To: design team
Subject: kick-off, driverless reach forklift for outdoor yards

Customers with warehouses beside paved yards can't staff the pallet runs between the two. They need a driverless reach forklift that works outdoors, rain included, among people on foot. It must suit ISO 3691-4.

Load and handling
- 1,500 kg with its centre 500 mm from the fork face.
- 1,200 x 800 mm pallets to EN 13698-1, entered from either side. Their openings are 100 mm high.
- Fork mounting to ISO 2328 class 2, 407 mm over the bars, so that customers can change forks.
- Lift at least 3.5 m, at 0.1 m/s laden.
- Under canopies with 2.9 m of headroom, raise the forks at least 1.1 m without the truck growing past that height.
- Push the forks out at least 500 mm, and correct a pallet by 50 mm to either side.

Size and mass
- At most 2.8 m long when travelling without a load, 1.5 m wide and 2.9 m high.
- At most 3.2 t without a load, for the service lorry.

Driving
- 1.5 m/s laden, on yards that fall 2% for drainage.
- 48 V supply, about four hours' work between charges, and charging without a person.

Making it
We expect 150 trucks a year. This is a middle-priced product: buyers compare it with a manned truck plus wages, but won't pay for show. We are a small-series truck builder that cuts, welds and machines steel. There is no money for press dies or injection moulds, and our lathes take about 1 m between centres.

Please come back with a layout, the load calculations, and an honest list of what still has to be tested.

The designer's answer:

**What tips it, and what stops it**

The worst case is 1,500 kg at full reach. The load's centre then lies 745 mm ahead of the front axle: 1,500 × 0.745 = 1,120 kg m. I estimate the empty truck at 2,800 kg, with its centre of gravity 660 mm behind that axle when the mast is out: 1,850 kg m. The truck stands, but the rear wheel keeps only (1,850 − 1,120) / 1.32 = 550 kg. The front wheels carry about 1,870 kg each, on tyres rated for 2,500 kg.

With the mast drawn in, the load's centre is only 145 mm ahead of the axle, and the rear wheel carries about 1,670 kg. So the truck travels with the mast in and the forks below 500 mm. The safety controller allows 0.3 m/s otherwise.

**Moving the mast, not a scissor**

A scissor on the fork carriage could give the reach, but it puts the load 600 mm further from the rails: 14.7 kN × 1.33 m = 19.6 kN m on the mast. If the whole mast moves, that stays at 10.7 kN m. The mast therefore stands on a welded carriage with four 123.5 mm rollers, which run 600 mm in two channels that are also the legs. The gap between the legs is 900 mm, so a pallet's 800 mm side passes between them.

The reach cylinder has a 50 mm bore and a 35 mm rod. It pulls 16 kN at 16 MPa, against about 2.5 kN for rolling drag and a 2% fall. It is that large because it shares piston, gland and seals with the lift rams.

**Three stages under a lidar**

With these overlaps, a two-stage free-lift mast for 3.5 m would stand 2,450 mm high. The navigation lidar's window is at 2,500 to 2,564 mm, so such a mast would hide nearly everything below the horizon ahead. Three stages stand 2,030 mm high and lift 4,000 mm: 1,320 mm of free lift, then 2 × 1,340 mm.

One 70 mm ram on the inner stage gives the free lift through two chains. Two 50 mm rams outside the outer rails raise the middle stage, and two more chains raise the inner stage twice as far. The rated load stands at 9.0 MPa on the free ram and 10.1 MPa on the main rams, so one valve feeds both and the free lift should run out first.

Each rail is a 130 x 50 x 16 mm channel in S355 with a section modulus of 99.8 cm³. Half of 14.7 kN × 0.72 m gives 53 MPa; the flanges' bending under the rollers still has to be added. The raised mast leans forward by about 30 mm over 4 m, plus play.

**Tilt and side shift on one shaft**

A 55 mm shaft crosses the fork carriage. A yoke hangs on it and tilts 2° down and 4° up, and the fork frame slides along it by 60 mm each way. The load and forks need about 9.4 kN m. Two 40 mm cylinders, 357 mm below the shaft, give 2 × 20.1 kN × 0.357 m = 14.4 kN m.

For the side shift, shaft and slide pad together carry about 51 kN. At a friction of 0.2 that needs 10 kN, and the cylinder pulls 15 kN.

**One driven, steered wheel**

Three wheels all touch an uneven yard without suspension. Drives in the legs would need room that a 120 mm wide wheel bay doesn't have, so one wheel at the rear drives and steers.

- Traction: 4,300 kg × 9.81 × (2% rolling + 2% fall) × 0.175 m = 295 N m. The 4.5 kW motor gives 370 N m through 20:1, and up to 2 m/s.
- Steering: the rear wheel is heaviest with the truck empty and the mast in, at about 1,830 kg. Turning it on the spot takes about 0.6 × 18 kN × 0.04 m = 430 N m, a little above the drive's 400 N m rating but well below its 800 N m peak; the motor's heating in repeated turns has to be worked out. At 60°/s, 430 N m takes 0.45 kW, from a 0.6 kW motor through 45:1 and a 6:1 gear pair.

A four-point slewing bearing takes the wheel load. The traction motor's shaft floats in the gearbox on a spline, so play in that bearing doesn't load the motor's bearings.

Each front wheel turns on two taper roller bearings on a stub axle. At its 40 mm shoulder, 18.3 kN × 31 mm gives 90 MPa, without side forces or the notch of its 1 mm fillet, which a fatigue sum must include.

**Making 150 a year without dies**

- Chassis, mast and carriages: mostly S355 plate, bar and channel, laser-cut, flame-cut or sawn, then welded. The slewing bearing's seat and the cross shaft's bores are machined after welding, because welding moves them.
- Covers: 2 and 3 mm sheet, cut and rolled to large radii.
- Wheel bodies: sand-cast iron, turned. A pattern is affordable at this volume.
- Oil tank: rotationally moulded polyethylene, in a simple mould.
- Cylinders: honed tube and hard-chromed bar. The lift tubes are 1,467 mm long and don't fit our lathes, so their gland threads are cut in short necks that are welded on.
- Bought: motors, gearbox, bearings, chains, forks, valves, battery, sensors and the small cylinders.

**Oil, power and signals to a moving mast**

Three hoses and two cables roll in a flat loop on a tray between the legs. The lift hose needs a bend of 51 mm and runs over its pulley at a radius of 65 mm; only two thin hoses and a cable go on to the fork carriage, over a second pulley at 50 mm.

At 0.1 m/s the main rams take 196 cm³/s. At 11.6 MPa, with friction, that is 2.3 kW from a 6 kW pump motor. Hose-burst valves sit at the rams.

The 48 V, 315 Ah battery charges through a contact plate in the side. Two contactors in series cut the drives when a stop button or scanner trips.

**Assembly and service**

Weld and paint the chassis, fit the wheels, and raise the drive unit from below. Hydraulics and switchgear follow while the top is open. The mast is built complete, bolted to its carriage with six M16 screws and rolled into the legs. Then come yoke, forks, tower and covers. The battery is lowered between mast and tower and slides back over two ramps. A rear door and hatch open on pump, valves and controllers.

**Check against the brief**

- 1,500 kg at 500 mm: to be tested. The calculations leave margin, but stability at full height needs a tilt test.
- Lift 3.5 m: met, 4.0 m. At 0.1 m/s: to be tested. The pump has the power, but the lift's relief valve starts to pass at about 12.2 MPa, close above the 11.6 MPa that the main lift needs.
- 1.1 m under 2.9 m: the stroke is enough, 1.32 m with the truck still 2,580 mm high. That the free lift runs out first is to be tested, since friction may leave it only about 0.7 MPa below the main lift.
- Reach 500 mm: met, 600 mm. Side correction 50 mm: met, 60 mm.
- Pallets: met with the forks in either of their two inner places, which suit both sides. The outer places, where the model has them, suit only the 1,200 mm side, so the forks must be moved in before delivery. Taken by that side, a pallet is 800 mm deep and the forks stand out 300 mm beyond it, so a scanner must cover their tips, and the buyer must be asked whether shorter forks would do. A pallet taken by its 1,200 mm side must rise above the 370 mm wheel guards before the mast comes in. One taken by its 800 mm side has its centre 600 mm from the fork face, so its load must stay below 1,500 kg. For that side, and whenever it doesn't know the side, the controller refuses more than 1,500 × 500 / 600 = 1,250 kg, because a single limit of 110% would let up to 1,650 kg through.
- ISO 2328 class 2: 407 mm over the bars is met, but the upper bar still needs notches for the latches of standard forks.
- Length 2.8 m: met, 2,472 mm with the mast in. Width 1.5 m: met, 1,322 mm. Height 2.9 m: met, 2,580 mm.
- Mass 3.2 t: to be tested; estimate 2.8 t.
- 1.5 m/s on a 2% fall: met by calculation with the forks below 500 mm. A pallet taken by its 1,200 mm side clears the wheel guards only about 10 mm under that limit, so full speed with it is to be tested. 48 V: met.
- Four hours: to be tested. 80% of 15.1 kWh allows 3 kW on average.
- Charging without a person: the contact plate is there; docking at a charging station is to be tested.
- Rain: to be tested. ISO 3691-4: not met yet, and still to be tested. The front wheels shade part of the side scanners' view. Someone's foot could be run over there, so each leg needs a further safety scanner that looks out ahead of its wheel; where it clears a pallet on the floor has to be worked out. The model below still lacks these scanners, and it can't be released until it has them.
- Shop limits: met, with no press dies or injection moulds, and no turned part over 882 mm for lathes that take 1 m. Price: not costed.

Weak spots, all still open:
- The lift's relief valve stalls at about 2,400 kg and the truck tips at about 2,480 kg, both estimates. A pressure sensor refuses 110% of the rated load well before that. With a pallet taken by its 800 mm side the truck tips at 1,850 / 0.845 = 2,190 kg, before that valve stalls, so there only the controller's limit protects it. Before release the truck must be weighed and ballasted to suit, and that limit, which now hangs on one sensor outside the safety controller, made a safety function.
- With the forks down and fully shifted, the lower fork bar passes 2 mm from a leg. Welding can use that up, so the bar must be shortened or the shift limited there.
- The sensor nose on one fork is 72 mm high, which leaves 28 mm in a pallet's opening for errors of height, tilt and floor; their sum has to be worked out.
- With the side shift stalled, I estimate 320 MPa at a screw hole in the yoke's arm. That is close to S355's yield, and these arms hold up the load, so they are cut from S690 plate, whose yield is 690 / 320 = 2.2 times that stress; it costs more and needs more care in welding. The estimate still needs strain gauges, and the arms a fatigue calculation, as welds in S690 last no longer than in S355.

design.py (build123d, millimetres) builds the pieces and their assembly, and ends with product, the parts list, where each made piece names the folder of its shop programs. Its other words: bodies: what moves as one, the first standing still; joins: how the copies of a body hold; joints: a tree, each at 0 in the pose drawn; stops: copies that meet at the end of a range; loops: pins that close a linkage; couples: gears, screws, belts and cables; rolls: how it runs on the floor; cables: drawn only; order: each copy with the way it comes from, and how far; show: about six seconds of the product at work; along: threaded on before the wire is fixed; carries: the load of its use; yearly: how many are made in a year; spec: the ratings, loads, sizes and flows of such a product; drives: what moves each axis; tools: tool points with their payload; unit: two parts of one bought reducer or screw. Part 1 of 8:

FILE: design.py
"""Autonomous reach forklift: 1.5 t, 48 V, three wheels, three-stage free-lift mast."""

from functools import cache
from math import acos, atan2, cos, degrees, hypot, pi, radians, sin, tan

from build123d import *

# The forks point to -x, the load axle is at x = 0, and "near" is -y. A pair of numbers is (from, to).

# Legs and chassis
HALF = 625  # half the width
LEG_GAP = 450  # half the room between the legs
LEG_Z = (120, 280)
LEG_NOSE = -190
LEG_MID = sum(LEG_Z) / 2
LEG_FLANGE, LEG_WEB = 55, 18
LEG_BACK = LEG_GAP + LEG_FLANGE
LID_T, SIDE_T, WALL_T, SKIRT_T, SKIN_T = 10, 20, 10, 8, 3
EDGE_BREAK = 0.5  # the chamfer on cut edges that a hand can meet
SIDE_IN, WALL_IN, SKIN_IN = HALF - SIDE_T, HALF - WALL_T, HALF - SKIN_T
TOWER_X, SEAM_X, SEAM_GAP, REAR_X = 795, 1402, 3, 1572
REAR_R, REAR_ANGLE, CORNER_R = 2000, 16, 80
SKIRT_TOP = 388
SWEEP = [(805, LEG_Z[1], 50), (1096, SKIRT_TOP, 300)]  # the seam between side plate and wall
BULKHEAD_X = (1085, 1100)
BAY_X = BULKHEAD_X[1]
BASE_Z = (LEG_Z[0], 160)
TRAY_Z = (LEG_Z[1], 295)
BELT_Z, BELT_JOINT = (1213, 1238), 1062
BOW_T, BOW_W = 25, 35
LEDGE_W, LEDGE_H = 40, 30
DECK_BOLTS = [(x, WALL_IN - LEDGE_W / 2) for x in (1200, 1320)]
STOP_X, STOP_T, STOP_BOLTS = (-186, -156), 20, (-25, 25)
BUMPER_D, BUMPER_WALL, BUMPER_Z, BUMPER_X, BUMPER_R = 28, 2.5, 122, (280, 1605), 84
STRIP_T, STRIP_Z = 8, (112, 162)
BUMPER_Y = HALF + STRIP_T + BUMPER_D / 2
STRIP_SCREWS = [(286 + 264 * k, 149) for k in range(5)]
FOOT_Y, FOOT_T, FOOT_BOLTS = 582, 40, (1268, 1326)
# The feet hide the rear corners from the side scanners, so a third looks out under the tail
SCANNER_AT, REAR_SCANNER, SCANNER_BOLTS, SCANNER_H, SCANNER_EAR = (1200, 400), (1553, 0), [(0, -50), (0, 50)], 48, 6
SCANNER_SPOTS = [(SCANNER_AT[0], -SCANNER_AT[1]), SCANNER_AT, REAR_SCANNER]
SHELF_WAY = (REAR_SCANNER[0] - 10, 0)
STAY_X, STAY_W = 1561, 22
BUMPER_PATH = [(x, s * BUMPER_Y, BUMPER_Z) for s in (-1, 1) for x in BUMPER_X[::-s]]

# Wheels; places along a stub axle count from the back of the leg
TYRE_R, RIM_R, TYRE_W, TREAD_NOTCHES, TREAD_DEPTH = 175, 110, 110, 18, 12
BAND_T, BAND_TIGHT, TIGHT = 5, 0.2, 0.06  # the tyre's steel band, its interference, and that of the other press fits
GUARD_R, GUARD_DROP = (183, 195), 16
HUB_START, HUB_RECESS = 10, 12
AXLE_FLANGE, AXLE_FILLETS = (90, 20), (3, 1)  # across and thick; at the flange and at the bearing's shoulder
BEARING_D, BEARING_W, CUP_W, BEARING_AT = (40, 68), 19, 14.5, (34, 84)  # 32008
SEAL_D, SEAL_AT, AXLE_THREAD, AXLE_END = 50, 24, 35, 113
DISH_R, DISH_DEPTH = (43, 90), 32

# Drive and steering
WHEELBASE = 1320
CHEEK_Y, CHEEK_END = (240, 260), 1500
DRIVE_Z, SLEW_TOP = (476, 511), 480  # the slewing bearing is centred in a recess
MOTOR_Z, MOTOR_FACES = 510, (242, 130)  # the traction and the steering motor stand on spot faces
SLEW_R, SLEW_H, SLEW_STEP, SLEW_BOLT_R = (75, 116, 150), 40, 4, (97.5, 135)
SLEW_RECESS = 2 * SLEW_R[2] + 0.06
MODULE, RING_TEETH, PINION_TEETH, BACKLASH = 3, 108, 18, 0.2
RING_TOP = SLEW_TOP - SLEW_H - SLEW_STEP
RING_T, PILOT_D = 25, 150
GEARBOX_TOP = RING_TOP - RING_T
STEER_Y = MODULE * (RING_TEETH + PINION_TEETH) / 2
PINION_Z, PINION_W, PINION_HUB, STEER_SHAFT, KEY_W = GEARBOX_TOP - 3, 30, 8, 25, 8
PINION_HUB_D, KEY_TOP = 44, STEER_SHAFT / 2 + 3.3
STEER_NOSE = PINION_Z + PINION_W + PINION_HUB + 2 - MOTOR_Z  # the reducer's output bearings reach down to the pinion
STEER_PILOT, STEER_BOLT_R, MOTOR_BOLT_R, BRAKE_BOLT_R, WHEEL_BOLT_R = 70, 52, 107, 70, 50
LAYSHAFT_Y, HELICAL, BEVEL = -110, 4, 5
RIM_WEB, RIM_PILOT = 18, 60
MOTOR_FLANGE, MOTOR_BODY, MOTOR_TOP, BRAKE_H = 18, 215, 275, 55
HOME_Z, HELICAL_Z, FLANGE_Y, STEER_FLANGE, STEER_SOCKET = 380, (365, 385), (-70, -TYRE_W / 2), 12, (-56, 140)
GEAR_GUARD_Z, GEAR_GUARD_T, GEAR_GUARD_HALF = PINION_Z - 4, 2, CHEEK_Y[0] - 2
GUARD_SCREWS = [(s * 217, GEAR_GUARD_Z - 15) for s in (-1, 1)], [(s * 150, sum(DRIVE_Z) / 2) for s in (-1, 1)]  # front, rear
HELICAL_R, ROTOR_END = -LAYSHAFT_Y * HELICAL / (HELICAL + 1), RING_TOP + 4
# The motor's shaft floats in the gearbox's pinion on a greased spline, 28 x 2 x 12 to DIN 5480
SPLINE_D, SPLINE_TEETH, SPLINE_L, SPLINE_PLAY, SPLINE_END_PLAY = (23.6, 27.6), 12, 34, 0.2, 4
MOTOR_BEARING_Z, ENCODER_SCREWS, MOTOR_TERMINALS = (-2, MOTOR_TOP - 22), [(-38, 0), (38, 0)], (-120, 105)

# Hydraulic power and supply
# MPa. The rated load stands at 9.0 in free lift and 10.1 in main lift, and rises at 10.9 and 11.6 with friction and line losses.
# The controller refuses 110% of it by the pressure sensor, and over 1250 kg on a pallet taken by its 800 mm side, or by a side it doesn't know.
# The lift's relief stalls the free ram at 2380 kg, below the tipping load of a pallet taken by its 1200 mm side
RELIEF, LIFT_RELIEF, CRACKING = 16, 13.5, 0.9  # a relief starts to pass at this share of its setting
TILT_HOLD = 14.5  # the rated load stands at 10.5 in the tilt cylinders; their counterbalance valve meters it down, and relieves a bump at this
SHELF_Z = (237, 249)
PUMP_AT, PUMP_MOUNTS, BRACKET_TOP, BRACKET_T, MOUNT_H, PUMP_FLANGE = (1355, 450), (70, 72), 420, 8, 20, 15
TANK_X, TANK_Y, TANK_TOP, TANK_R, TANK_WALL = (BAY_X, 1240), (277, 568), 860, 20, 4
TANK_BEAD_Z, TANK_BEAD = (450, 670), (60, 10)
STRAP_Z, STRAP_T, STRAP_SCREWS = (560, 780), 2, (TANK_Y[0] - 20, TANK_Y[1] + 20)
PUMP_TERMINALS, PUMP_PORT = (105, -40, (140, 162, 184)), (56, -75)
PUMP_PORT_Z = BRACKET_TOP + MOUNT_H + PUMP_PORT[1]
TANK_OUTLET, TANK_BOSS, PUMP_HOLE, PUMP_SLOT = (320, 300), (44, 12), 150, 100
SUCTION_BORE, SUCTION_ELBOW, PRESSURE_ELBOW = 16, (28, 45), (20, 30)  # an elbow's rise from its port, and its tail
CLIP_Y, CLIP_W = 435, 40
CLIP_SCREWS = [(CLIP_Y + s * 10, TANK_TOP + 25) for s in (-1, 1)]
FILTER_AT, FILTER_D, CAP_AT, CAP_D, OUTLET_D, CONNECTOR_L = (1170, 360), 64, (1170, 490), 40, 34, 42
DRAIN_AT, DIPSTICK = (1160, 500), 250
FILTER_BOWL, DOWN_PIPE_D, DOWN_PIPE_END = 180, 32, 440  # the return ends below the oil with all rams out
BLOCK_AT, BLOCK_SIZE, VALVE_PITCH = (BAY_X + 40, -428, 330), (80, 240, 120), 44
REACH_VALVE, AUX_VALVE, RELIEF_VALVE, LIFT_VALVE, DESCENT_VALVE = (VALVE_PITCH * (k - 2) for k in range(5))
VALVE_X, LOAD_X, GALLERY_D = -15, 20, 11  # the plane of the pump and tank galleries, and that of the load's
TANK_LEVEL, LOAD_LEVEL, PUMP_LEVELS, WORK_LEVELS = 20, 60, (78, 100), (56, 100)
# Cartridge cavities: across and deep. Each step after the first is reamed for one seal, which passes no cross hole of its own size
CAVITY_THREAD, FOUR_WAY, TWO_WAY = 22, [(20.5, 26), (19, 48), (17.5, 70), (16, 82)], [(20.5, 26), (16, 38)]
SEAL_CONE, CARTRIDGE_NECK, NECK_RING = (23.8, 2.4, 15), (19.7, 3), (19.3, 2.2)  # ISO 6149 M22 x 1.5: the mouth, across, deep and its angle; the neck; its O-ring
LAND_LEAD_IN = (0.75, 20)  # the cone that leads a seal into its step, wide and its angle (ISO 7789)
PORT_DEPTH, POINT = 13, tan(radians(31))  # of a thread in the block; a drill's point, along for across
COIL_H, COIL_PLUG, SENSOR_H = 52, (34, 46), 60
BLOCK_BOLTS = [(s * 1.5 * VALVE_PITCH, z) for s, z in ((-1, 40), (1, 40), (-1, 100), (1, 80))]
HEAT_X = (BAY_X, BAY_X + 15)
HEAT_BOLTS = [(y, z) for y in (-545, -170, 215) for z in (640, 980)]
BATTERY_X, BATTERY_HALF, BATTERY_TOP = (815, 1080), 520, 1100
BATTERY_BOLTS = [(x, s * 548) for x in (860, 1035) for s in (-1, 1)]
HOSE_WAY, HOSE_OPENING, POWER_WAY = (-345, 225), (150, 80, 25), (-420, 1160)
BATTERY_FLANGE, BATTERY_PLUG, CHARGE_AT = 12, (950, *POWER_WAY), (940, 620)
FAN_AT, OUTLET_AT, VENT_D, FAN_DEPTH = (1280, 1020), (1260, 2150), 122, 45  # filtered air goes in past the inverters, and out above the controllers

# Tower
HOOD_X, HOOD_T, HOOD_TOP, HOOD_R, HOOD_HALF = 788, 2, 1390, 100, 612
HOOD_SCREWS = [(s * 600, z) for z in (400, 750, 1100) for s in (-1, 1)]
HOOD_END, COWL_X, COWL_Z, CABINET_X = 928, 900, (HOOD_TOP - 12, HOOD_TOP - 6), 1120  # the hood laps over the cowl
PANEL_Y, PANEL_Z, PANEL_LAP, PANEL_PULL = (-580, 320), (735, 1285), 30, (-510, 1190)  # it opens on the battery's plug
PANEL_SCREWS = [(y + s * PANEL_LAP / 2, sum(PANEL_Z) / 2 + 250 * k) for y, s in zip(PANEL_Y, (1, -1)) for k in (-1, 0, 1)]
POST, POST_Y, TUBE_WALL = 40, 550, 4
HEADER_Z, ROOF_T, BROW_X = (2312, 2392), 12, 940
ROOF_GAP, ROOF_SEAL, ROOF_NUT_HEAD = 3, (25, 4.5), 15  # the roof is screwed down on the heads of its rivet nuts, over a foam strip
ROOF_UNDER = HEADER_Z[1] + ROOF_GAP
ROOF_TOP = ROOF_UNDER + ROOF_T
FRONT_LAP, DECK_WAY = 15, 1200  # the cabinet's front laps the cross tube, and the deck roofs the switchgear up to this x
AERIAL_AT, AERIAL, AERIAL_STUD = (1270, -300), (80, 24), 20
CROSS_X = (CABINET_X + POST / 2, SEAM_X - POST / 2)
ROOF_SCREW_Y, SLAT_Y = (-480, 0, 480), (-400, -200, 0, 200, 400)
SLIM_POST_D, SLIM_POST_Y = 42, 570
HATCH_ANGLE = 11.5
RACK_SCREW_Z, RACK_Z = (1470, 1780, 2090), (1445, 2115)
RACK_X = CABINET_X + POST + SKIN_T
RACK_SCREWS = [(s * POST_Y, z) for z in RACK_SCREW_Z for s in (-1, 1)]
ROOF_SCREWS = [(x, y) for x in (BROW_X + POST / 2, *CROSS_X) for y in ROOF_SCREW_Y]
DOOR_BOWS, HATCH_BOWS, TOP_BOW = (SKIRT_TOP, BELT_Z[0] - BOW_T), (BELT_Z[1], 2248), HEADER_Z[1] - BOW_T
HATCH_TOP = HATCH_BOWS[1] + BOW_T / 2  # it swings clear below the pod
HINGE_R, HINGE_RISE, HINGE_L, HINGE_HEEL, DOOR_OPEN = 7.5, 8, 40, 25, 100  # door and hatch are hinged over their far edges
LATCH_ANGLE, LATCH_INSET, CAM_DEPTH, CAM_T, PULL, PULL_Z = -10, 32, SKIN_T + BOW_W + 0.3, 4, (30, 100), (1000, 1500)
SEAL_W, SQUEEZE = 10, 1.2
LAMP_WAY, POD_WAY, POD_HOLE, LIGHT_HOLE = (-100, HEADER_Z[0] - 25), (1525, 0), 13, 7
BROW = [(923, HEADER_Z[0], 10), (866, HEADER_Z[1])]
NEAR_EDGE = [(TOWER_X, BELT_Z[1]), (TOWER_X, 1330, 110), (872, 1425, 400), (985, 1640, 900), (1047, 2050, 2000), (1047, BROW[0][1], 35), *BROW]
FAR_EDGE = [(TOWER_X, BELT_Z[1]), (TOWER_X, 1388, 95), (905, 1388, 20), (1065, 1650, 700), (1117, 1980, 1500), (1117, BROW[0][1], 35), *BROW]
SCREEN_AT, BEZEL, DISPLAY, SCREEN_CASE, BEZEL_T = (1234, 1575), (284, 258), (224, 138), (222, 160), 6
SCREEN_SCREWS = [(s * 127, t * 114) for s in (-1, 1) for t in (-1, 1)]
SCREEN_DEPTH, BUTTON_L = 45, 40
BUTTON_D, BUTTON_HOLE, BUTTON_AT = 22, 22.5, [(SCREEN_AT[0] + s * 61, 1424) for s in (-1, 1)]
STOP_AT = (920, 1296)
REAR_STOP = (13.5, 1500)  # degrees round the rear, and height
LIGHT_X, LIGHT_Z, LIGHT_H, LIGHT_TAIL = (885, 1237), 2370, 20, 34
LIGHT_WAY = (LIGHT_X[1] - 12, LIGHT_Z)
FIN_AT, FIN_PITCH, FIN_SLOT, FIN_SCREWS, FIN_BASE, FIN_H = (1321, 2330), 11, 5, (-71, 71), 5, 15
FIN_SLOTS = [FIN_PITCH * (k - 5.5) for k in range(12)]
LIDAR_WINDOW = (16, 80)
LIDAR_X, LIDAR_D, LIDAR_H, PEDESTAL_H, LIDAR_SCREWS = 1463, 102, 96, 77, [(0, -35), (0, 35)]
LIDAR_RING, LIDAR_GROOVE = (80, 2), (3, 1.5)  # an O-ring seals each face of the pedestal: bore and cord; its groove, wide and deep
POD_SCREWS, POD_FOOT, POD_T, POD_W, POD_TILT = [(1545, -74), (1545, 74)], 4, 2, 120, 31
POD_EYE, POD_CAMERA, CAMERA_SCREWS = (1678, 2294), (96, 44, 30), [(-42, 0), (42, 0)]
POD_BACK = [(1514, ROOF_TOP + POD_FOOT), (1514, 2448, 8), (1551, 2454, 8), (1727, 2320)]
POD_LID_X, POD_LID_SIZE, POD_LID_SCREWS = 1640, (108, 104), [(s * 44, t * 40) for s in (-1, 1) for t in (-1, 1)]
LAMP_AT, LAMP_Y, LAMP_W, LAMP_SCREWS, LAMP_PLATE = (862, 2283), 581, 36, [(8, -30), (8, 30)], 5
BEACON_X, BEACON_SCREWS = BROW_X + POST / 2, (-52, 52)
BOARD_AT, BOARD_SIZE, BOARD_T, STANDOFF = (-50, 1600), (180, 100), 1.6, 12
BOARD_PLUG_U = [18 * (k - 4) for k in range(9)]  # six coils, pressure sensor, CAN, supply
BOARD_HOLES = [(s * (BOARD_SIZE[0] / 2 - 5), t * (BOARD_SIZE[1] / 2 - 5)) for s in (-1, 1) for t in (-1, 1)]

# Strokes, and how far the forks stand above their lowest place
REACH, MAIN_STROKE, FREE_STROKE, SHIFT, TILT = 600, 1340, 660, 60, (-2, 4)
RAISED = 260

# Reach carriage
SLED_Y, SLED_X, FLOOR_Z = (420, 445), (-150, 445), (95, 115)
SLED_ROLLER_X, SLED_ROLLER = (-92, 400), (60, 123.5, 34)  # bore, outside, width
REACH_SWITCH, SWITCH_GAP = (-sum(SLED_Y) / 2, 180), 2  # in the bulkhead; it sees the near side's end when the mast is drawn in
COLLAR, STUB_PILOT = 6, (18, 6, 7)  # a stub's spigot: across, long, and the depth of its hole
ROLLER_TIGHT = 0.012  # the rollers' seats are k6 to ISO 286
ROLLER_RECESS, SHIM_T, THRUST_T, PAD_WEAR = 6.3, 1, 7, 1.5  # a shimmed pad on each stub keeps its roller on, and takes the side thrust on the rail's web
PUSH_Y, PUSH_EYE, PUSH_GLAND, PUSH_BASE = 292, 100, 730, 70
LUG_FOOT = (28, 35)  # how far the foot of a reach cylinder's lug runs to either side of its pin
FIT_SHANK, FIT_THREAD, PIN_HOLE, CLEVIS_END = 21, 32.5, 21.2, 26  # for M20 fit bolts to DIN 609
LUG_T = 15
# Hoses and cables reach the carriage in a flat loop that rolls on a tray, one above the other: lift, two auxiliary lines, mast cable, mast switch
LOOP_TRAY_X, LOOP_Y, LOOP_TRAY_Z, LOOP_CLAMPS = 760, (-262, 150), (180, 186), [(1045, -245), (300, -285)]
LOOP_Z, CLAMP, CLAMP_SCREWS = (199, 214, 225, 235, 243), (50, 24, 66), [(-17, 0), (17, 0)]

# Mast; each stage stands a little further in and further forward than the one before
# The tracks stay unpainted; rollers are picked from oversizes in steps of 0.5 mm to suit them
RAIL_DEPTH, RAIL_FLANGE, RAIL_WEB, STAGE_GAP = 130, 50, 16, 4
OUTER_X, OUTER_Y = -17, 350
MIDDLE_X, INNER_X = OUTER_X - STAGE_GAP, OUTER_X - 2 * STAGE_GAP
MIDDLE_Y, INNER_Y, CARRIAGE_Y = (OUTER_Y - k * (RAIL_FLANGE + STAGE_GAP) for k in (1, 2, 3))
OUTER_FRONT, OUTER_REAR, MIDDLE_REAR, INNER_REAR = OUTER_X - RAIL_DEPTH / 2, *(x + RAIL_DEPTH / 2 for x in (OUTER_X, MIDDLE_X, INNER_X))
INNER_GAP = INNER_Y - RAIL_FLANGE
MAST_Z, CROWN_Z = FLOOR_Z[1], (2000, 2030)
MAST_ROLLER, STAGE_ROLLER_Z, CARRIAGE_ROLLER_Z = (40, 97.6, 30), (190, 590), (490, 880)
TOP_STOP_Z, TOP_STOP_W, TOP_STOP_T, TOP_STOP_BOLTS = CROWN_Z, 80, 30, (-25, 25)
GUSSET_X, GUSSET_T, GUSSET = (-50, 18), 20, (35, 130)  # inside the outer rails
RIB, SEAT_Z, MAST_FOOT = (20, 22), (350, 375), 35
# The mast stands on two soles, 10 mm inside the reach carriage's sides; screws in tension hold their tails down
SOLE_X, SOLE_W, SOLE_Z, MAST_BOLTS = (OUTER_FRONT, 230), 60, (MAST_Z, 165), [(x, 385) for x in (110, 155, 200)]
MAST_FOOT_X = (OUTER_FRONT + MAST_FOOT / 2, OUTER_REAR - MAST_FOOT / 2)
TIE_X, TIE_H, TIE_Z, TIE_CHEEK_T = (81, 101), 110, (270, 1735), 20
BEAM_Z, BOW_Z, ANCHOR_TIE_Z, INNER_FOOT_Z = (1745, 1845), (275, 425), (300, 350), (MAST_Z, 155)
ANCHOR_TIE_X, WEB_Y, WEB_T, MAST_SWITCH, SWITCH_L = (10, 56), 122, 20, (-230, BOW_Z[0] + 12), 70
BOW_X, BOW_CHEEK_Y = (ANCHOR_TIE_X[1] + 2, TIE_X[0] - 3), (250, 290)
RAM_X, RAM_Y, RAM_TOP, RAM_BASE, EYE_Z = -12, 385, 1950, 40, (1275, 1300)
FREE_X, FREE_HEAD = -15, 1180
FREE_FOOT, RAM_TIE_Z = INNER_FOOT_Z[1] - 3, (850, 875)  # the free ram stands in a seat, and a tie holds it below its gland
HEAD_WAY, HEAD_NOTCH, HEAD_NOTCH_R = (-114, -51), 8, 5  # its pulley passes sheave beam and crown in a notch, 10 mm clear
SHEAVE_AT, SHEAVE_Y, FREE_SHEAVE_Y = (78, 1920), 165, 45
CHAIN_R, SHEAVE_W, AXLE_D, BUSH_D, BUSH_L = 44, 34, 30, 34, 30
CHAIN_T, CHAIN_GAP = 15, 3  # the plates' height of leaf chain BL534 (ISO 4347, LH1034), and its room at the ram tie
# Thermoplastic mast hose to SAE 100R18: the DN10 lift hose bends to R 51, the two DN4 hoses to R 25, and the cable to 7.5 diameters
LIFT_HOSE_D, HOSE_D, CABLE_D, GROOVE_PLAY = 17, 9, 6.5, 1.5
HOSE_R, FREE_HOSE_R, PULLEY_RIM, PULLEY_Y = 65, 50, 7, (71, 132)
LINES = [(125, CABLE_D), (113.5, HOSE_D), (100.5, HOSE_D)]  # where each runs over the middle stage's pulley
LIFT_GROOVE, FREE_GROOVE_Y = 83.5, 29.5  # the free ram's pulley has the same grooves but the lift hose's, mirrored to the near side about half this y
LIFT_DROP, WIRE_DROP = (SHEAVE_AT[0] - HOSE_R, LIFT_GROOVE), (-31, 79)  # where the lift hose and the height encoder's wire hang
INNER_ANCHORS = [(x, s * y) for x, y in ((SHEAVE_AT[0] - CHAIN_R, SHEAVE_Y), (FREE_X + CHAIN_R, FREE_SHEAVE_Y)) for s in (-1, 1)]
PLUG_D, FREE_ROD_END, PIN_HEAD_H, PIN_FLATS = 26, 58, 6, 36
KEEPER_SCREWS, KEEPER_T, KEEPER_RISE = [(0, -15), (0, 15)], 6, 58  # keepers stand too close over the wheels for a slack chain or hose to ride off
SHEAVE_LUG_Y = [*(s * (SHEAVE_Y + t * (SHEAVE_W + 1 + LUG_T) / 2) for t in (-1, 1) for s in (-1, 1)), PULLEY_Y[0] - (1 + LUG_T) / 2]
MAIN_PIN_END = SHEAVE_LUG_Y[3] + LUG_T / 2
MAIN_GRIP, SHORT_GRIP = MAIN_PIN_END - SHEAVE_LUG_Y[4] + LUG_T / 2, SHEAVE_W + 1 + 2 * LUG_T
FREE_PULLEY_Y = (FREE_GROOVE_Y - PULLEY_Y[1], -FREE_SHEAVE_Y - SHEAVE_W / 2 - 0.5)
FREE_PIN_Y = (FREE_PULLEY_Y[0] - 0.5, FREE_SHEAVE_Y + (SHEAVE_W + 1) / 2)
FREE_GRIP = FREE_PIN_Y[1] - FREE_PIN_Y[0]
CHAIN_LUG_T, CHAIN_LUG_Z, CHAIN_LUG_HOLE = 25, (TIE_Z[1] + 10, 490), 21
ANCHOR_H, ANCHOR_L, ANCHOR_RISE = 40, 105, 30  # each end of a chain can be taken up by 22 mm
JUNCTION_Y, JUNCTION_H, JUNCTION_PORTS, JUNCTION_BOLTS = -440, 48, (-64, -28, -2), (28, 48)
EYE_EDGE, PIPE_CLIP, PIPE_CLIP_T = 18 - JUNCTION_Y, (38, sum(EYE_Z) / 2), 1.5
PIPE_D, FEED_D, PIPE_WALL, PIPE_R, PIPE_X, PIPE_Z, PIPE_IN = 10, 12, 1.5, 25, 110, (1618, 1598), 10
UNION_Y, HOSE_BRACKET_X, HOSE_BRACKET = (92, 122), 87, (40, 5, 70)  # an angle under the upper tie holds the pipes' ends, and takes the hoses' pull: leg, wall, length
UNION_Z, UNION_SLOT = TIE_Z[1] - HOSE_BRACKET[0], 16.5
PIPE_POST_AT, PIPE_POST, TWIN_CLAMP, CLAMP_COVER_T = (-325, sum(PIPE_Z) / 2), (20, 30), (30, 36, 27), 3  # twin clamp to DIN 3015-3, group 1
PIPE_POST_END = PIPE_X - TWIN_CLAMP[2] / 2
FEED_BORE = FEED_D - 2 * PIPE_WALL
FEED_Z, FEED_AT, MAST_VALVE_H, FITTING_H = 1258, (91, -310), 175, 24
MAST_VALVE_BOLTS, FEED_END = (FEED_AT[1] + 35, FEED_AT[1] + 65), TIE_Z[0] + TIE_H + MAST_VALVE_H
FEED_PATH = [(JUNCTION_PORTS[0] + 22 - PIPE_IN, JUNCTION_Y - 24, FEED_Z), (FEED_AT[0], JUNCTION_Y - 24, FEED_Z), (*FEED_AT, FEED_Z), (*FEED_AT, FEED_END + 90)]

# Cylinders: bore, outside, rod, gland thread
SMALL, LARGE = (50, 60, 35, 54), (70, 80, 55, 74)
FREE_SEAT = LARGE[1] + 0.2
BANJO_Z, BANJO_FLAT = 20, (2.5, 26)  # the free ram's banjo seals by a ring to DIN 7603 on a flat below the weld: its depth and height
BANJO_FACE = LARGE[1] / 2 - BANJO_FLAT[0]
PISTON_L, NECK_L, GLAND_RIM, SPIGOT, PISTON_SEAT, PORT_Z, PLAY, PISTON_PLAY = 36, 45, 10, 8, 18, 28, 0.08, 0.35
CORD, SEAL_Z, NIPPLE_AT, NIPPLE_L, GLAND_PITCH = 3.5, 19, 8, 22, 1.5
GUIDE_Z, GUIDE_T, ROD_SOCKET = (4, 13.7), 1.5, 10  # the piston's guide ring, and the socket that centres it on the rod
LEAD_IN, RUN_OUT, SPANNER_HOLE = (1.5, 5), 3, 5.2  # the cone that leads a seal in, across and along (ISO 5597); for a hook spanner to DIN 1810 B
GROUND_LEAD_IN = (0.45, 3)
NECK_D, NECK_SOCKET = 68, (-32, -13)
GLAND_GROOVE, GLAND_CORD, BONDED_T = (4, 1.5), 2, 1.5  # the O-ring's groove, wide and deep; its cord; the piston screw's seal
ROD_SEAL_Z, WIPER_Z, SEAL_DEPTH = (25, 35), (NECK_L + GLAND_RIM - 7, NECK_L + GLAND_RIM), 4
NECK_THREAD = NECK_L - GLAND_GROOVE[0] - 1
RAM_NECK = RAM_TOP - GLAND_RIM - NECK_L
RAM_PISTON = RAM_NECK - MAIN_STROKE - PISTON_L
FREE_NECK = FREE_FOOT + RAM_BASE + SPIGOT + PISTON_L + FREE_STROKE
FREE_PISTON = FREE_FOOT + RAM_BASE + SPIGOT + RAISED / 2
PUSH_NECK = PUSH_GLAND + GLAND_RIM + NECK_L
PUSH_TUBE = SPIGOT + PISTON_L + REACH
RAM_TUBE, FREE_TUBE = RAM_NECK - SEAT_Z[1] - RAM_BASE, FREE_NECK - FREE_FOOT - RAM_BASE
PUSH_END = PUSH_NECK + PUSH_TUBE + PUSH_BASE
PUSH_PIN = PUSH_END - CLEVIS_END

# Fork carriage, tilt yoke and fork frame
PLATE_T = 25
PIVOT, PIVOT_R, SHAFT_D, SHAFT_BUSH, SHAFT_HALF = (-132, 872), 38, 55, 61, 390
BUSH_LAND, GREASE_HOLE, LUG_SLOPE, LUG_EDGE = 13, 4, 36, 43  # the carriage's lug has its grease nipple on a sloping edge, so far from the shaft
FACE_X, CARRIAGE_Z, CARRIAGE_REAR = (-100, -80), (440, 950), 6
CARRIAGE_CLAMPS = [(INNER_X, 580), (INNER_X, 790)]  # holes that hold a side while it is bored
ARM_Y, ARM_X, ARM_T, ARM_BELLY = CARRIAGE_Y + 1, (-165, -108), 25, -190
TILT_PIN, TILT_PIN_D, TILT_EYE_D, TILT_Y = (-136, 515), 40, 56, 113
TRUNNION_X, TRUNNION_D, TRUNNION_T, TRUNNION_H, TRUNNION_Y, TILT_BOLTS = -62, 18, 16, 35, 37, (-26, 26)
SHIFT_AT, SHIFT_BOLTS, SHIFT_D, SHIFT_ENCODER, HANGER_Y = (-138, 700), (-38, 38), 50, 36, 305
SHORT_BORE, SHORT_ROD = 40, 20  # of the tilt and side shift cylinders
TILT_PISTON, SHIFT_PISTON, SHIFT_ROD_END = (-55, -39), (75, 95), ARM_Y - HANGER_Y + PLATE_T / 2
LINE_ENDS = [(FREE_GROOVE_Y - y, z) for (y, _), z in zip(LINES, (560, 615, 615))]  # where the mast's cable and two hoses pass the carriage's face
TILT_SCREWS = [(s * TILT_Y + t * TRUNNION_Y, TILT_PIN[1] + v) for s in (-1, 1) for t in (-1, 1) for v in TILT_BOLTS]
TILT_D, OIL_WAY, END_GROOVE = 56, 3, (28, 4)  # a groove in each end of a short cylinder lets the oil behind the piston: its inner diameter and depth
TILT_PORTS, TILT_PORT_Z = (-56, -30), TILT_PIN[1] + TILT_D / 2
SHIFT_PORTS = [(21, 30), (159, 0)]  # along the barrel, and degrees below its front: the rod side's hose stays behind the forks' shanks
YOKE_X, YOKE_Z, YOKE_HALF, PAD_T, PAD_SCREW_Y = (-164, -139), (435, 480), 385, 5.8, (-330, -110, 110, 330)
HOOK_T, HOOK_Z, HANGER_REAR, HOOK_SCREWS = 12, YOKE_Z[1] + 3, -118, [(-142, 502), (-142, 534)]
BAR_X, BAR_Z, BAR_H, BAR_HALF, LIP = (-205, -170), (425, 832), 80, 388, (16, 13)  # ISO 2328 class 2
BAR_HOLE, STILE_W, STILE_BOLT_Z, POST_FOOT = 47, 40, 638, 555
BAR_MID = sum(BAR_X) / 2
FORK_L, FORK_W, FORK_T, FORK_TOP, FORK_Y, SHANK_TOP = 1100, 100, 40, 350, 275, 882
FORK_FACE = BAR_X[0] - FORK_T
FORK_TIP, TAPER_X, STUB_END = FORK_FACE - FORK_L, -780, -1155
FORK_PLACES = (FORK_Y, 225, 175)  # the inner two enter the 800 mm face of a pallet to EN 13698-1
GROOVE, GROOVE_Z, GROOVE_TOP = 8, 336, 530
HEEL_Y, HEEL_Z, HEEL_W, HEEL_H, HEEL_TRAVEL, HEEL_SCREWS, HEEL_FLANGE = 100, FORK_TOP + 8, 40, 62, 14, (95, 131), 6  # the pallet's deck meets a paddle beside each fork
GROOVE_PATH = [(STUB_END - GROOVE, GROOVE_Z), (FORK_FACE - 90, GROOVE_Z, 60), (FORK_FACE - 50, FORK_TOP - FORK_T / 2, 60), (FORK_FACE + FORK_T / 2, FORK_TOP - FORK_T / 2, 30), (FORK_FACE + FORK_T / 2, GROOVE_TOP)]
TIP_T, TIP_BOLT, TIP_SCREWS, SENSOR_SCREWS = 8, (-1128, 322), [(-1097, 324), (-1065, 324)], [(-1255, 296), (-1192, 296)]
TIP_END, TIP_ROOF_Z, TIP_SLOT = -1047, FORK_TOP - 10, (54, 298, 310)  # the sensor looks out through the slot: its depth, from, to
# The nose is a socket: its roof lies on a step of the blade, and two set screws in its sole bear under the blade
TIP_SOLE_X, TIP_SOLE_Z, TIP_JACKS = (-1130, -1070), (294, 309), [(-1085, s * 32) for s in (-1, 1)]
REST_X, REST_HALF, REST_T, REST_TOP, REST_RAIL, REST_BARS, REST_POST_T = (-221, -177), 480, 10, 1364, 1068, 6, 12

X, Y, Z = Vector(1, 0, 0), Vector(0, 1, 0), Vector(0, 0, 1)
SIDES = (-1, 1)
CUT = Mode.SUBTRACT
PITCH = {3: 0.5, 4: 0.7, 5: 0.8, 6: 1, 8: 1.25, 10: 1.5, 12: 1.75, 16: 2, 20: 2.5}
CLEAR = {3: 3.4, 4: 4.5, 5: 5.5, 6: 6.6, 8: 9, 10: 11, 12: 13.5, 16: 17.5}
PORT, LARGE_PORT, PORT_PITCH = 14, 16, 1.5  # M14 and M16 x 1.5, for 24 degree cone fittings 10L and 12L to ISO 8434-1
SUCTION_PORT, SUCTION_PITCH = 27, 2
PORT_FLATS = {PORT: 19, LARGE_PORT: 22, SUCTION_PORT: 32}
RIVET_HOLE = {4: 6.1, 5: 7.1, 6: 9.1, 8: 11.1}  # for blind rivet nuts, where a wall is too thin to tap
DOG = {10: (7, 5)}  # point of an ISO 4028 set screw
SUNK = 2.24  # head of an ISO 10642 screw, in diameters

# Bought units on a flange: width, height, depth, screw, the middle of the flange, the way it faces
UNIT_FLANGE, SOCKET_L = 4, 14
UNITS = {
    "Traction inverter": (220, 230, 80, 6, [(HEAT_X[1], -45, 810)], X),
    "Pump inverter": (220, 230, 80, 6, [(HEAT_X[1], -400, 810)], X),
    "Steering inverter": (150, 170, 60, 6, [(HEAT_X[1], 150, 810)], X),
    "Main fuse": (130, 45, 40, 6, [(BAY_X, -420, 1080)], X),
    "Isolator": (90, 80, 60, 6, [(BAY_X, -300, 1080)], X),
    "Converter fuse": (90, 45, 30, 6, [(BAY_X, -300, 1178)], X),
    "Steering fuse": (90, 45, 30, 6, [(BAY_X, 45, 1080)], X),
    "Contactor": (110, 80, 70, 6, [(BAY_X, y, 1080) for y in (-190, -70)], X),
    "Converter": (200, 110, 60, 6, [(BAY_X, 215, 1095)], X),
    "Vehicle controller": (260, 170, 60, 5, [(RACK_X, -300, 1900)], X),
    "Safety controller": (150, 110, 90, 5, [(RACK_X, 40, 1900)], X),
    "Network switch": (150, 90, 40, 5, [(RACK_X, 320, 1900)], X),
    "Sounder": (120, 90, 60, 5, [(RACK_X, 320, 1620)], X),
    "Charging plate": (220, 100, 16, 6, [(CHARGE_AT[0], HALF, CHARGE_AT[1])], Y),
    "Filter fan": (170, 150, 24, 5, [(FAN_AT[0], HALF, FAN_AT[1])], Y),
    "Outlet filter": (170, 150, 24, 5, [(OUTLET_AT[0], HALF, OUTLET_AT[1])], Y),
    "Reach encoder": (70, 34, 43, 4, [(HOOD_X, 340, 358)], -X),
    "Lift encoder": (80, 80, 55, 5, [(FACE_X[1], 100, 760)], X),
    "Selector valve": (120, 70, 48, 6, [(FACE_X[0], -85, 615)], -X),
    "Counterbalance valve": (90, 70, 55, 6, [(FACE_X[1], TILT_Y, 670)], X),
    "Carriage node": (110, 70, 30, 4, [(FACE_X[0], 40, 580)], -X),
    "Inclinometer": (50, 36, 14, 4, [(-137, ARM_Y, 600)], -Y),
    "Pallet camera": (150, 56, 38, 6, [(BAR_X[0], 0, BAR_Z[0] + BAR_HOLE)], -X),
}


# Sketches. Across X their coordinates are (y, z), across Y (x, z), across Z (x, y).


def outline(corners):
    """A face through corners (u, v), or (u, v, radius) where they are rounded."""
    spans, edges = [], []
    for k, (u, v, *radius) in enumerate(corners):
        here = Vector(u, v)
        if radius:
            a, b = ((Vector(*corners[n % len(corners)][:2]) - here).normalized() for n in (k - 1, k + 1))
            r, half = radius[0], radians(a.get_angle(b)) / 2
            spans.append((here + a * (r / tan(half)), here + (a + b).normalized() * (r / sin(half) - r), here + b * (r / tan(half))))
        else:
            spans.append((here,))
    for span, following in zip(spans, spans[1:] + spans[:1]):
        if len(span) == 3:
            edges.append(Edge.make_three_point_arc(*span))
        if (following[0] - span[-1]).length > 1e-5:
            edges.append(Edge.make_line(span[-1], following[0]))
    return Face(Wire(edges))


def rectangle(us, vs, r=0):
    return outline([(u, v, r) if r else (u, v) for u, v in ((us[0], vs[0]), (us[1], vs[0]), (us[1], vs[1]), (us[0], vs[1]))])


def beside(path, offset):
    """The path moved to its left, with its radii."""
    ways = [(Vector(*b[:2]) - Vector(*a[:2])).normalized() for a, b in zip(path, path[1:])]
    moved = []
    for (u, v, *radius), before, after in zip(path, ways[:1] + ways, ways + ways[-1:]):
        step = Z.cross(before + after) * (offset / (1 + before.dot(after)))
        moved.append((u + step.X, v + step.Y, *(r - offset if before.cross(after).Z > 0 else r + offset for r in radius)))
    return moved


def band(path, start, end):
    """The section of a bent sheet, between two offsets from a path."""
    return outline(beside(path, start) + beside(path, end)[::-1])


def polar(r, angle, centre=(0, 0)):
    return centre[0] + r * cos(radians(angle)), centre[1] + r * sin(radians(angle))


def ring_of(r, count, start=0, centre=(0, 0)):
    return [polar(r, start + 360 * k / count, centre) for k in range(count)]


def span(size, middle=0):
    return middle - size / 2, middle + size / 2


def moved_by(spots, centre):
    return [(u + centre[0], v + centre[1]) for u, v in spots]


def mirrored(corners):
    return [(u, -v, *r) for u, v, *r in corners]


def teeth(count):
    """An involute spur gear with a tooth on +u."""
    pitch_r = MODULE * count / 2
    base_r, tip_r, root_r = pitch_r * cos(radians(20)), pitch_r + MODULE, pitch_r - 1.25 * MODULE
    involute = lambda r: degrees(tan(acos(min(base_r / r, 1))) - acos(min(base_r / r, 1)))
    half = lambda r: degrees((pi * MODULE / 2 - BACKLASH) / 2 / pitch_r) + involute(pitch_r) - involute(r)
    low = max(base_r, root_r)
    radii = [low + (tip_r - low) * f for f in (0, 0.2, 0.5, 1)]
    edges = []
    for k in range(count):
        a, b = 360 * k / count, 360 * (k + 1) / count
        for s in SIDES:
            edges.append(Edge.make_spline([Vector(*polar(r, a + s * half(r))) for r in radii]))
            if low > root_r:
                edges.append(Edge.make_line(polar(root_r, a + s * half(low)), polar(low, a + s * half(low))))
        edges.append(Edge.make_three_point_arc(*(polar(tip_r, a + s * half(tip_r)) for s in (-1, 0, 1))))
        edges.append(Edge.make_three_point_arc(*(polar(root_r, t) for t in (a + half(low), (a + b) / 2, b - half(low)))))
    return Face(Wire(edges))


def spline(play=0):
    """Its flanks are drawn straight"""
    root, tip = (d / 2 for d in SPLINE_D)
    corners = [polar(r, 360 * (k + share) / SPLINE_TEETH) for k in range(SPLINE_TEETH) for r, share in ((root, -0.38), (tip, -0.18), (tip, 0.18), (root, 0.38))]
    return outline(beside([corners[-1], *corners, corners[0]], -play)[1:-1])


# Features, which act on the part that is being built


def plane_across(axis, place=0):
    return Plane.YZ.offset(place) if axis is X else Plane.XZ.offset(-place) if axis is Y else Plane.XY.offset(place)


def plate(sketch, axis, ends, mode=Mode.ADD):
    faces = sketch if isinstance(sketch, list) else [sketch]
    extrude([plane_across(axis, min(ends)) * face for face in faces], amount=abs(ends[1] - ends[0]), dir=axis, mode=mode)


def block(xs, ys, zs, r=0, mode=Mode.ADD):
    plate(rectangle(xs, ys, r), Z, zs, mode)


def rounds(spots, d, axis, ends, mode=Mode.ADD):
    plate([Pos(*spot) * Face(Wire.make_circle(d / 2)) for spot in spots], axis, ends, mode)


def disc(d, ends, mode=Mode.ADD):
    rounds([(0, 0)], d, Z, ends, mode)


def holes(spots, d, axis, ends):
    rounds(spots, d, axis, ends, CUT)


def blind_threads(spots, d, axis, ends, pitch=None):
    """Tapped from ends[0] to ends[1], and drilled three pitches deeper."""
    pitch = pitch or PITCH[d]
    holes(spots, d, axis, ends)
    holes(spots, round(d - pitch, 1), axis, (ends[1], ends[1] + 3 * pitch * (1 if ends[1] > ends[0] else -1)))


def sunk_holes(spots, d, axis, ends, below=0):
    """Clearance holes that are countersunk at ends[0]."""
    holes(spots, CLEAR[d], axis, ends)
    head, way = SUNK * d / 2 + below, axis * (1 if ends[1] > ends[0] else -1)
    for spot in spots:
        add(Solid.make_cone(head, 0, head, Plane(plane_across(axis, ends[0]).from_local_coords(spot), z_dir=way)), mode=CUT)


def break_edges(edges, size):
    """A size of 0 leaves them as cut."""
    if size:
        chamfer(edges, size)


def sheet_rim(part, thickness):
    """The edges along both faces of a sheet."""
    return [edge for edge in part.edges() if abs(edge.length - thickness) > 0.01]


def turned(profile, mode=Mode.ADD):
    """Revolves corners (radius, height) about z."""
    revolve(Plane.XZ * outline(profile), Axis.Z, mode=mode)


def sleeve(bore, outside, ends):
    turned([(bore / 2, ends[0]), (outside / 2, ends[0]), (outside / 2, ends[1]), (bore / 2, ends[1])])


def hexagon(flats, ends, mode=Mode.ADD):
    plate(outline(ring_of(flats / 2 / cos(radians(30)), 6)), Z, ends, mode)


def channel(depth, flange, web, length):
    """Back on y = 0, flanges toward +y, along z."""
    block(span(depth), (0, flange), (0, length))
    block(span(depth - 2 * web), (web, flange), (0, length), mode=CUT)


def box_tube(us, vs, axis, ends):
    plate(rectangle(us, vs, 2 * TUBE_WALL), axis, ends)
    plate(rectangle((us[0] + TUBE_WALL, us[1] - TUBE_WALL), (vs[0] + TUBE_WALL, vs[1] - TUBE_WALL), TUBE_WALL), axis, ends, CUT)


def bent_tube(corners, d, wall, r):
    with BuildLine() as line:
        FilletPolyline(*corners, radius=r)
    start = Plane(corners[0], z_dir=Vector(corners[1]) - Vector(corners[0]))
    sweep(start * Face(Wire.make_circle(d / 2), [Wire.make_circle(d / 2 - wall)]), line.wire())


# Places


def at(point, way=Z):
    """Turns a piece's z to the given way; its y points up if that way is level."""
    return Location(Plane(point, x_dir=X if abs(way.Z) > 0.99 else Z.cross(way), z_dir=way))


def pair(y, thickness=0):
    """Near and far, for a plate that is drawn from y = 0."""
    return [Pos(0, -y - thickness, 0), Pos(0, y, 0)]


def outward(x, y, z):
    return [at((x, s * y, z), Y * s) for s in SIDES]


def facing(x, y, z):
    """Near and far, for a piece whose back is at y and whose +y points inward."""
    return [Pos(x, s * y, z) * Rot(0, 0, 90 + 90 * s) for s in SIDES]


def rolled_over(z):
    """Near and far, for a flat piece that is drawn on the far side about the height z."""
    return [Pos(0, 0, 2 * z) * Rot(180, 0, 0), Pos()]


REAR_CENTRE = (REAR_X - REAR_R, 0)
BASE_HOLES = [(x, FOOT_Y) for x in FOOT_BOLTS], moved_by(SCANNER_BOLTS, SCANNER_AT)
MOUNT_SPOTS = moved_by([(s * PUMP_MOUNTS[0], t * PUMP_MOUNTS[1]) for s in SIDES for t in SIDES], PUMP_AT)
RACK_UNITS = ("Vehicle controller", "Safety controller", "Network switch", "Sounder")
SUPPLY_UNITS = ("Main fuse", "Isolator", "Contactor", "Converter fuse", "Steering fuse", "Converter")
SKIN_NUTS = moved_by(SCREEN_SCREWS, SCREEN_AT) + moved_by([(u, 0) for u in FIN_SCREWS], FIN_AT)
SHAFT_SCREW_Y = ARM_Y + ARM_T / 2
ELBOW_ANGLE, ELBOW_L = degrees(atan2(LIFT_DROP[1], LIFT_DROP[0] - FREE_X)), hypot(LIFT_DROP[1], LIFT_DROP[0] - FREE_X) - BANJO_FACE
WHEEL_CENTRE = [(0, TYRE_R)]
POD_FRONT = [(REAR_X + 3, 2328), (*polar(-42, POD_TILT, POD_EYE), 2 * POD_T), polar(50, POD_TILT, POD_EYE)]
POD_AIM = Vector(sin(radians(POD_TILT)), 0, -cos(radians(POD_TILT)))
POD_PLACE = at((POD_EYE[0], 0, POD_EYE[1]), POD_AIM)
POD_SLOPE = degrees(atan2(POD_BACK[2][1] - POD_BACK[3][1], POD_BACK[3][0] - POD_BACK[2][0]))
POD_LID = at((POD_LID_X, 0, POD_BACK[3][1] + (POD_BACK[3][0] - POD_LID_X) * tan(radians(POD_SLOPE))), Z.rotate(Axis.Y, POD_SLOPE))


def rear_way(angle):
    return Vector(*polar(1, angle))


def lug_nipple(y):
    return Pos(PIVOT[0], y, PIVOT[1]) * Rot(0, -LUG_SLOPE, 0) * Pos(0, 0, LUG_EDGE)


def on_rear(angle, z, inset=0):
    return at((*polar(REAR_R - inset, angle, REAR_CENTRE), z), rear_way(angle))


def rear_corner(start, end):
    """The corner whose rounding is the rear's arc between two angles."""
    return (*polar(REAR_R / cos(radians(end - start) / 2), (start + end) / 2, REAR_CENTRE), REAR_R)


def rear_arc(angle):
    return [polar(REAR_R, -angle, REAR_CENTRE), rear_corner(-angle, angle), polar(REAR_R, angle, REAR_CENTRE)]


def rear_path(start_x):
    """The tower's plan, from the near side round the rear to the far side."""
    apex = rear_corner(-REAR_ANGLE, REAR_ANGLE)
    near = [(start_x, -HALF), (apex[0] - HALF * tan(radians(REAR_ANGLE)), -HALF, CORNER_R)]
    return [*near, apex, *mirrored(near)[::-1]]


def outer_rim(part):
    """The edges round the faces that lie on the tower's plan."""
    plan = outline(rear_path(TOWER_X)).outer_wire()
    edges = [edge for face in part.faces() if plan.distance_to(Vector(*tuple(face.position_at(0.5, 0.5))[:2])) < 0.1 for edge in face.edges()]
    return [edge for edge in edges if sum(map(edge.is_same, edges)) == 1]

def radial_cuts(sketch, places, depth):
    """Cuts square to the rear, at (angle, z, inset)."""
    extrude([on_rear(angle, z, inset + depth) * sketch for angle, z, inset in places], amount=depth + 1, mode=CUT)


def circle(d):
    return Face(Wire.make_circle(d / 2))


def hose_opening(grown=0):
    width, height, r = HOSE_OPENING
    return rectangle(span(width + 2 * grown, HOSE_WAY[0]), span(height + 2 * grown, HOSE_WAY[1]), r + grown)


def dimples(screw, shaft_d, places):
    """Seats in the +y side of a shaft for the points of its set screws."""
    across, deep = DOG[screw]
    holes([(0, z) for z in places], across + 0.1, Y, (shaft_d / 2 - deep - 0.5, shaft_d / 2))


def unit_holes(name):
    width, height, _, screw, _, _ = UNITS[name]
    rows = [s * (height / 2 - 2 * screw) for s in SIDES] if height > 100 else [0]
    return [(s * (width / 2 - 1.5 * screw), v) for s in SIDES for v in rows]


def unit_sockets(name):
    """Six sockets stand on the lower side of the larger units."""
    width, height, depth, screw, _, _ = UNITS[name]
    return [((k - 2.5) * ((width - 6 * screw) // 6), depth / 2) for k in range(6)] if height > 85 and depth > 30 else []


def unit_places(name):
    return [at(point, UNITS[name][5]) for point in UNITS[name][4]]


def screw_of(name):
    """The inverters share a kind of screw, and so do the valves."""
    kind = name.split()[-1]
    return f"{kind.title() if kind in ('inverter', 'valve') else name} screw"


def unit_spots(name):
    """Where a unit's screws meet the face that carries it."""
    points = [(place * Pos(*hole)).position for place in unit_places(name) for hole in unit_holes(name)]
    return [(p.Y, p.Z) if abs(UNITS[name][5].X) else (p.X, p.Z) for p in points]


def unit_threads(names, axis, ends, riveted=False):
    for name in names:
        screw = UNITS[name][3]
        holes(unit_spots(name), RIVET_HOLE[screw] if riveted else screw, axis, ends)


# Chassis


def stub_holes(spots, back):
    """For the spigots of stubs that are welded to a channel's back."""
    holes(spots, STUB_PILOT[0], Y, (back, back + STUB_PILOT[2]))


def stub_spigot():
    r, long = STUB_PILOT[0] / 2 - 0.05, STUB_PILOT[1]
    return [(0, -long), (r - 0.5, -long), (r, 0.5 - long), (r, 0)]


def make_leg_channel(edge_break=EDGE_BREAK):
    with BuildPart() as p:
        channel(LEG_Z[1] - LEG_Z[0], LEG_FLANGE, LEG_WEB, BULKHEAD_X[0] - LEG_NOSE)
        break_edges(p.edges().group_by(Axis.Z)[0], edge_break)
        holes([(v, sum(STOP_X) / 2 - LEG_NOSE) for v in STOP_BOLTS], 12, Y, (0, LEG_WEB))
        stub_holes([(s * (LEG_MID - TYRE_R), -LEG_NOSE) for s in SIDES], 0)  # each leg uses one, and the other is welded shut
    return p.part


def make_reach_stop():
    with BuildPart() as p:
        plate(rectangle(STOP_X, span(100, LEG_MID), 3), Y, (0, STOP_T))
        holes([(sum(STOP_X) / 2, LEG_MID + v) for v in STOP_BOLTS], CLEAR[12], Y, (0, STOP_T))
    return p.part


def make_side_plate(edge_break=EDGE_BREAK):
    with BuildPart() as p:
        plate(outline([(0, LEG_Z[0]), (SEAM_X, LEG_Z[0]), (SEAM_X, SKIRT_TOP), *SWEEP[::-1], (0, LEG_Z[1])]), Y, (0, SIDE_T))
        holes([(0, TYRE_R)], 2 * GUARD_R[1], Y, (0, SIDE_T))
        break_edges([e for e in p.edges().filter_by(Axis.X) if e.center().Z < SKIRT_TOP - 1], edge_break)
        holes(STRIP_SCREWS, 8, Y, (0, SIDE_T))
    return p.part


def leg_lid(start_x, z):
    with BuildPart() as p:
        block((start_x, BULKHEAD_X[0]), (0, SIDE_IN - LEG_BACK), (z, z + LID_T))
    return p.part


def make_leg_top():
    return leg_lid(171, LEG_Z[1] - LID_T)


def make_leg_sole():
    return leg_lid(191, LEG_Z[0])


def make_wheel_guard(edge_break=EDGE_BREAK):
    with BuildPart() as p:
        rounds([(0, 0)], 2 * GUARD_R[1], Y, (0, HALF - LEG_BACK))
        holes([(0, 0)], 2 * GUARD_R[0], Y, (0, HALF - LEG_BACK))
        plate(outline([(0, 0), polar(800, -GUARD_DROP), polar(800, 180 + GUARD_DROP)]), Y, (0, HALF - LEG_BACK), CUT)
        break_edges(sheet_rim(p.part, GUARD_R[1] - GUARD_R[0]), edge_break)
    return p.part


def make_bulkhead(edge_break=EDGE_BREAK):
    with BuildPart() as p:
        half = [(SIDE_IN, LEG_Z[0]), (SIDE_IN, SKIRT_TOP + 2), (WALL_IN, SKIRT_TOP + 2), (WALL_IN, BELT_Z[0])]
        plate(outline(half + [(-y, z) for y, z in half[::-1]]), X, BULKHEAD_X)
        break_edges(p.edges().filter_by(Axis.Y).group_by(Axis.Z)[0], edge_break)
        holes([(PUSH_Y, LEG_MID)], SMALL[1] + 6, X, BULKHEAD_X)
        plate([hose_opening(), rectangle(span(130, POWER_WAY[0]), span(50, POWER_WAY[1]), 20)], X, BULKHEAD_X, CUT)
        holes(HEAT_BOLTS + moved_by(BLOCK_BOLTS, BLOCK_AT[1:]), 8, X, BULKHEAD_X)
        holes([(y, z) for y in STRAP_SCREWS for z in STRAP_Z] + CLIP_SCREWS + GUARD_SCREWS[0], 6, X, BULKHEAD_X)
        holes([REACH_SWITCH], 12, X, BULKHEAD_X)
        unit_threads(SUPPLY_UNITS, X, BULKHEAD_X)
    return p.part


def make_base_plate(edge_break=EDGE_BREAK):
    with BuildPart() as p:
        plate(outline(beside(rear_path(BAY_X), SKIRT_T)), Z, BASE_Z)
        block((BAY_X, REAR_X), (CHEEK_Y[0], SIDE_IN), BASE_Z, mode=Mode.INTERSECT)
        break_edges(p.edges().filter_by(Plane.XY), edge_break)
        holes(BASE_HOLES[0], CLEAR[12], Z, BASE_Z)
        holes(BASE_HOLES[1], 5, Z, BASE_Z)
        for z, inward in zip(BASE_Z, (14, -14)):
            holes(BASE_HOLES[1], 6, Z, (z, z + inward))
        holes([SCANNER_AT], 18, Z, BASE_Z)
        holes([DRAIN_AT], 24, Z, BASE_Z)
    return p.part


def make_scanner_shelf():
    with BuildPart() as p:
        zs = (LEG_Z[0], LEG_Z[0] + LID_T)
        plate(outline(beside(rear_path(BAY_X), SKIRT_T)), Z, zs)
        block((REAR_SCANNER[0] - 33, REAR_X), span(160), zs, mode=Mode.INTERSECT)
        holes(moved_by(SCANNER_BOLTS, REAR_SCANNER), 6, Z, zs)
        holes([SHELF_WAY], 17, Z, zs)
    return p.part


def make_skirt(edge_break=EDGE_BREAK):
    with BuildPart() as p:
        plate(band(rear_path(SEAM_X), 0, SKIRT_T), Z, (LEG_Z[0], SKIRT_TOP))
        break_edges(sheet_rim(p.part, SKIRT_T), edge_break)
    return p.part


def wall():
    start = (TOWER_X, LEG_Z[1])
    plate(outline([start, *SWEEP, (SEAM_X, SKIRT_TOP), (SEAM_X, BELT_Z[0]), (TOWER_X, BELT_Z[0])]), Y, (0, WALL_T))


def make_near_wall(edge_break=EDGE_BREAK):
    with BuildPart() as p:
        wall()
        break_edges(p.edges().group_by(Axis.Y)[0], edge_break)
    return p.part
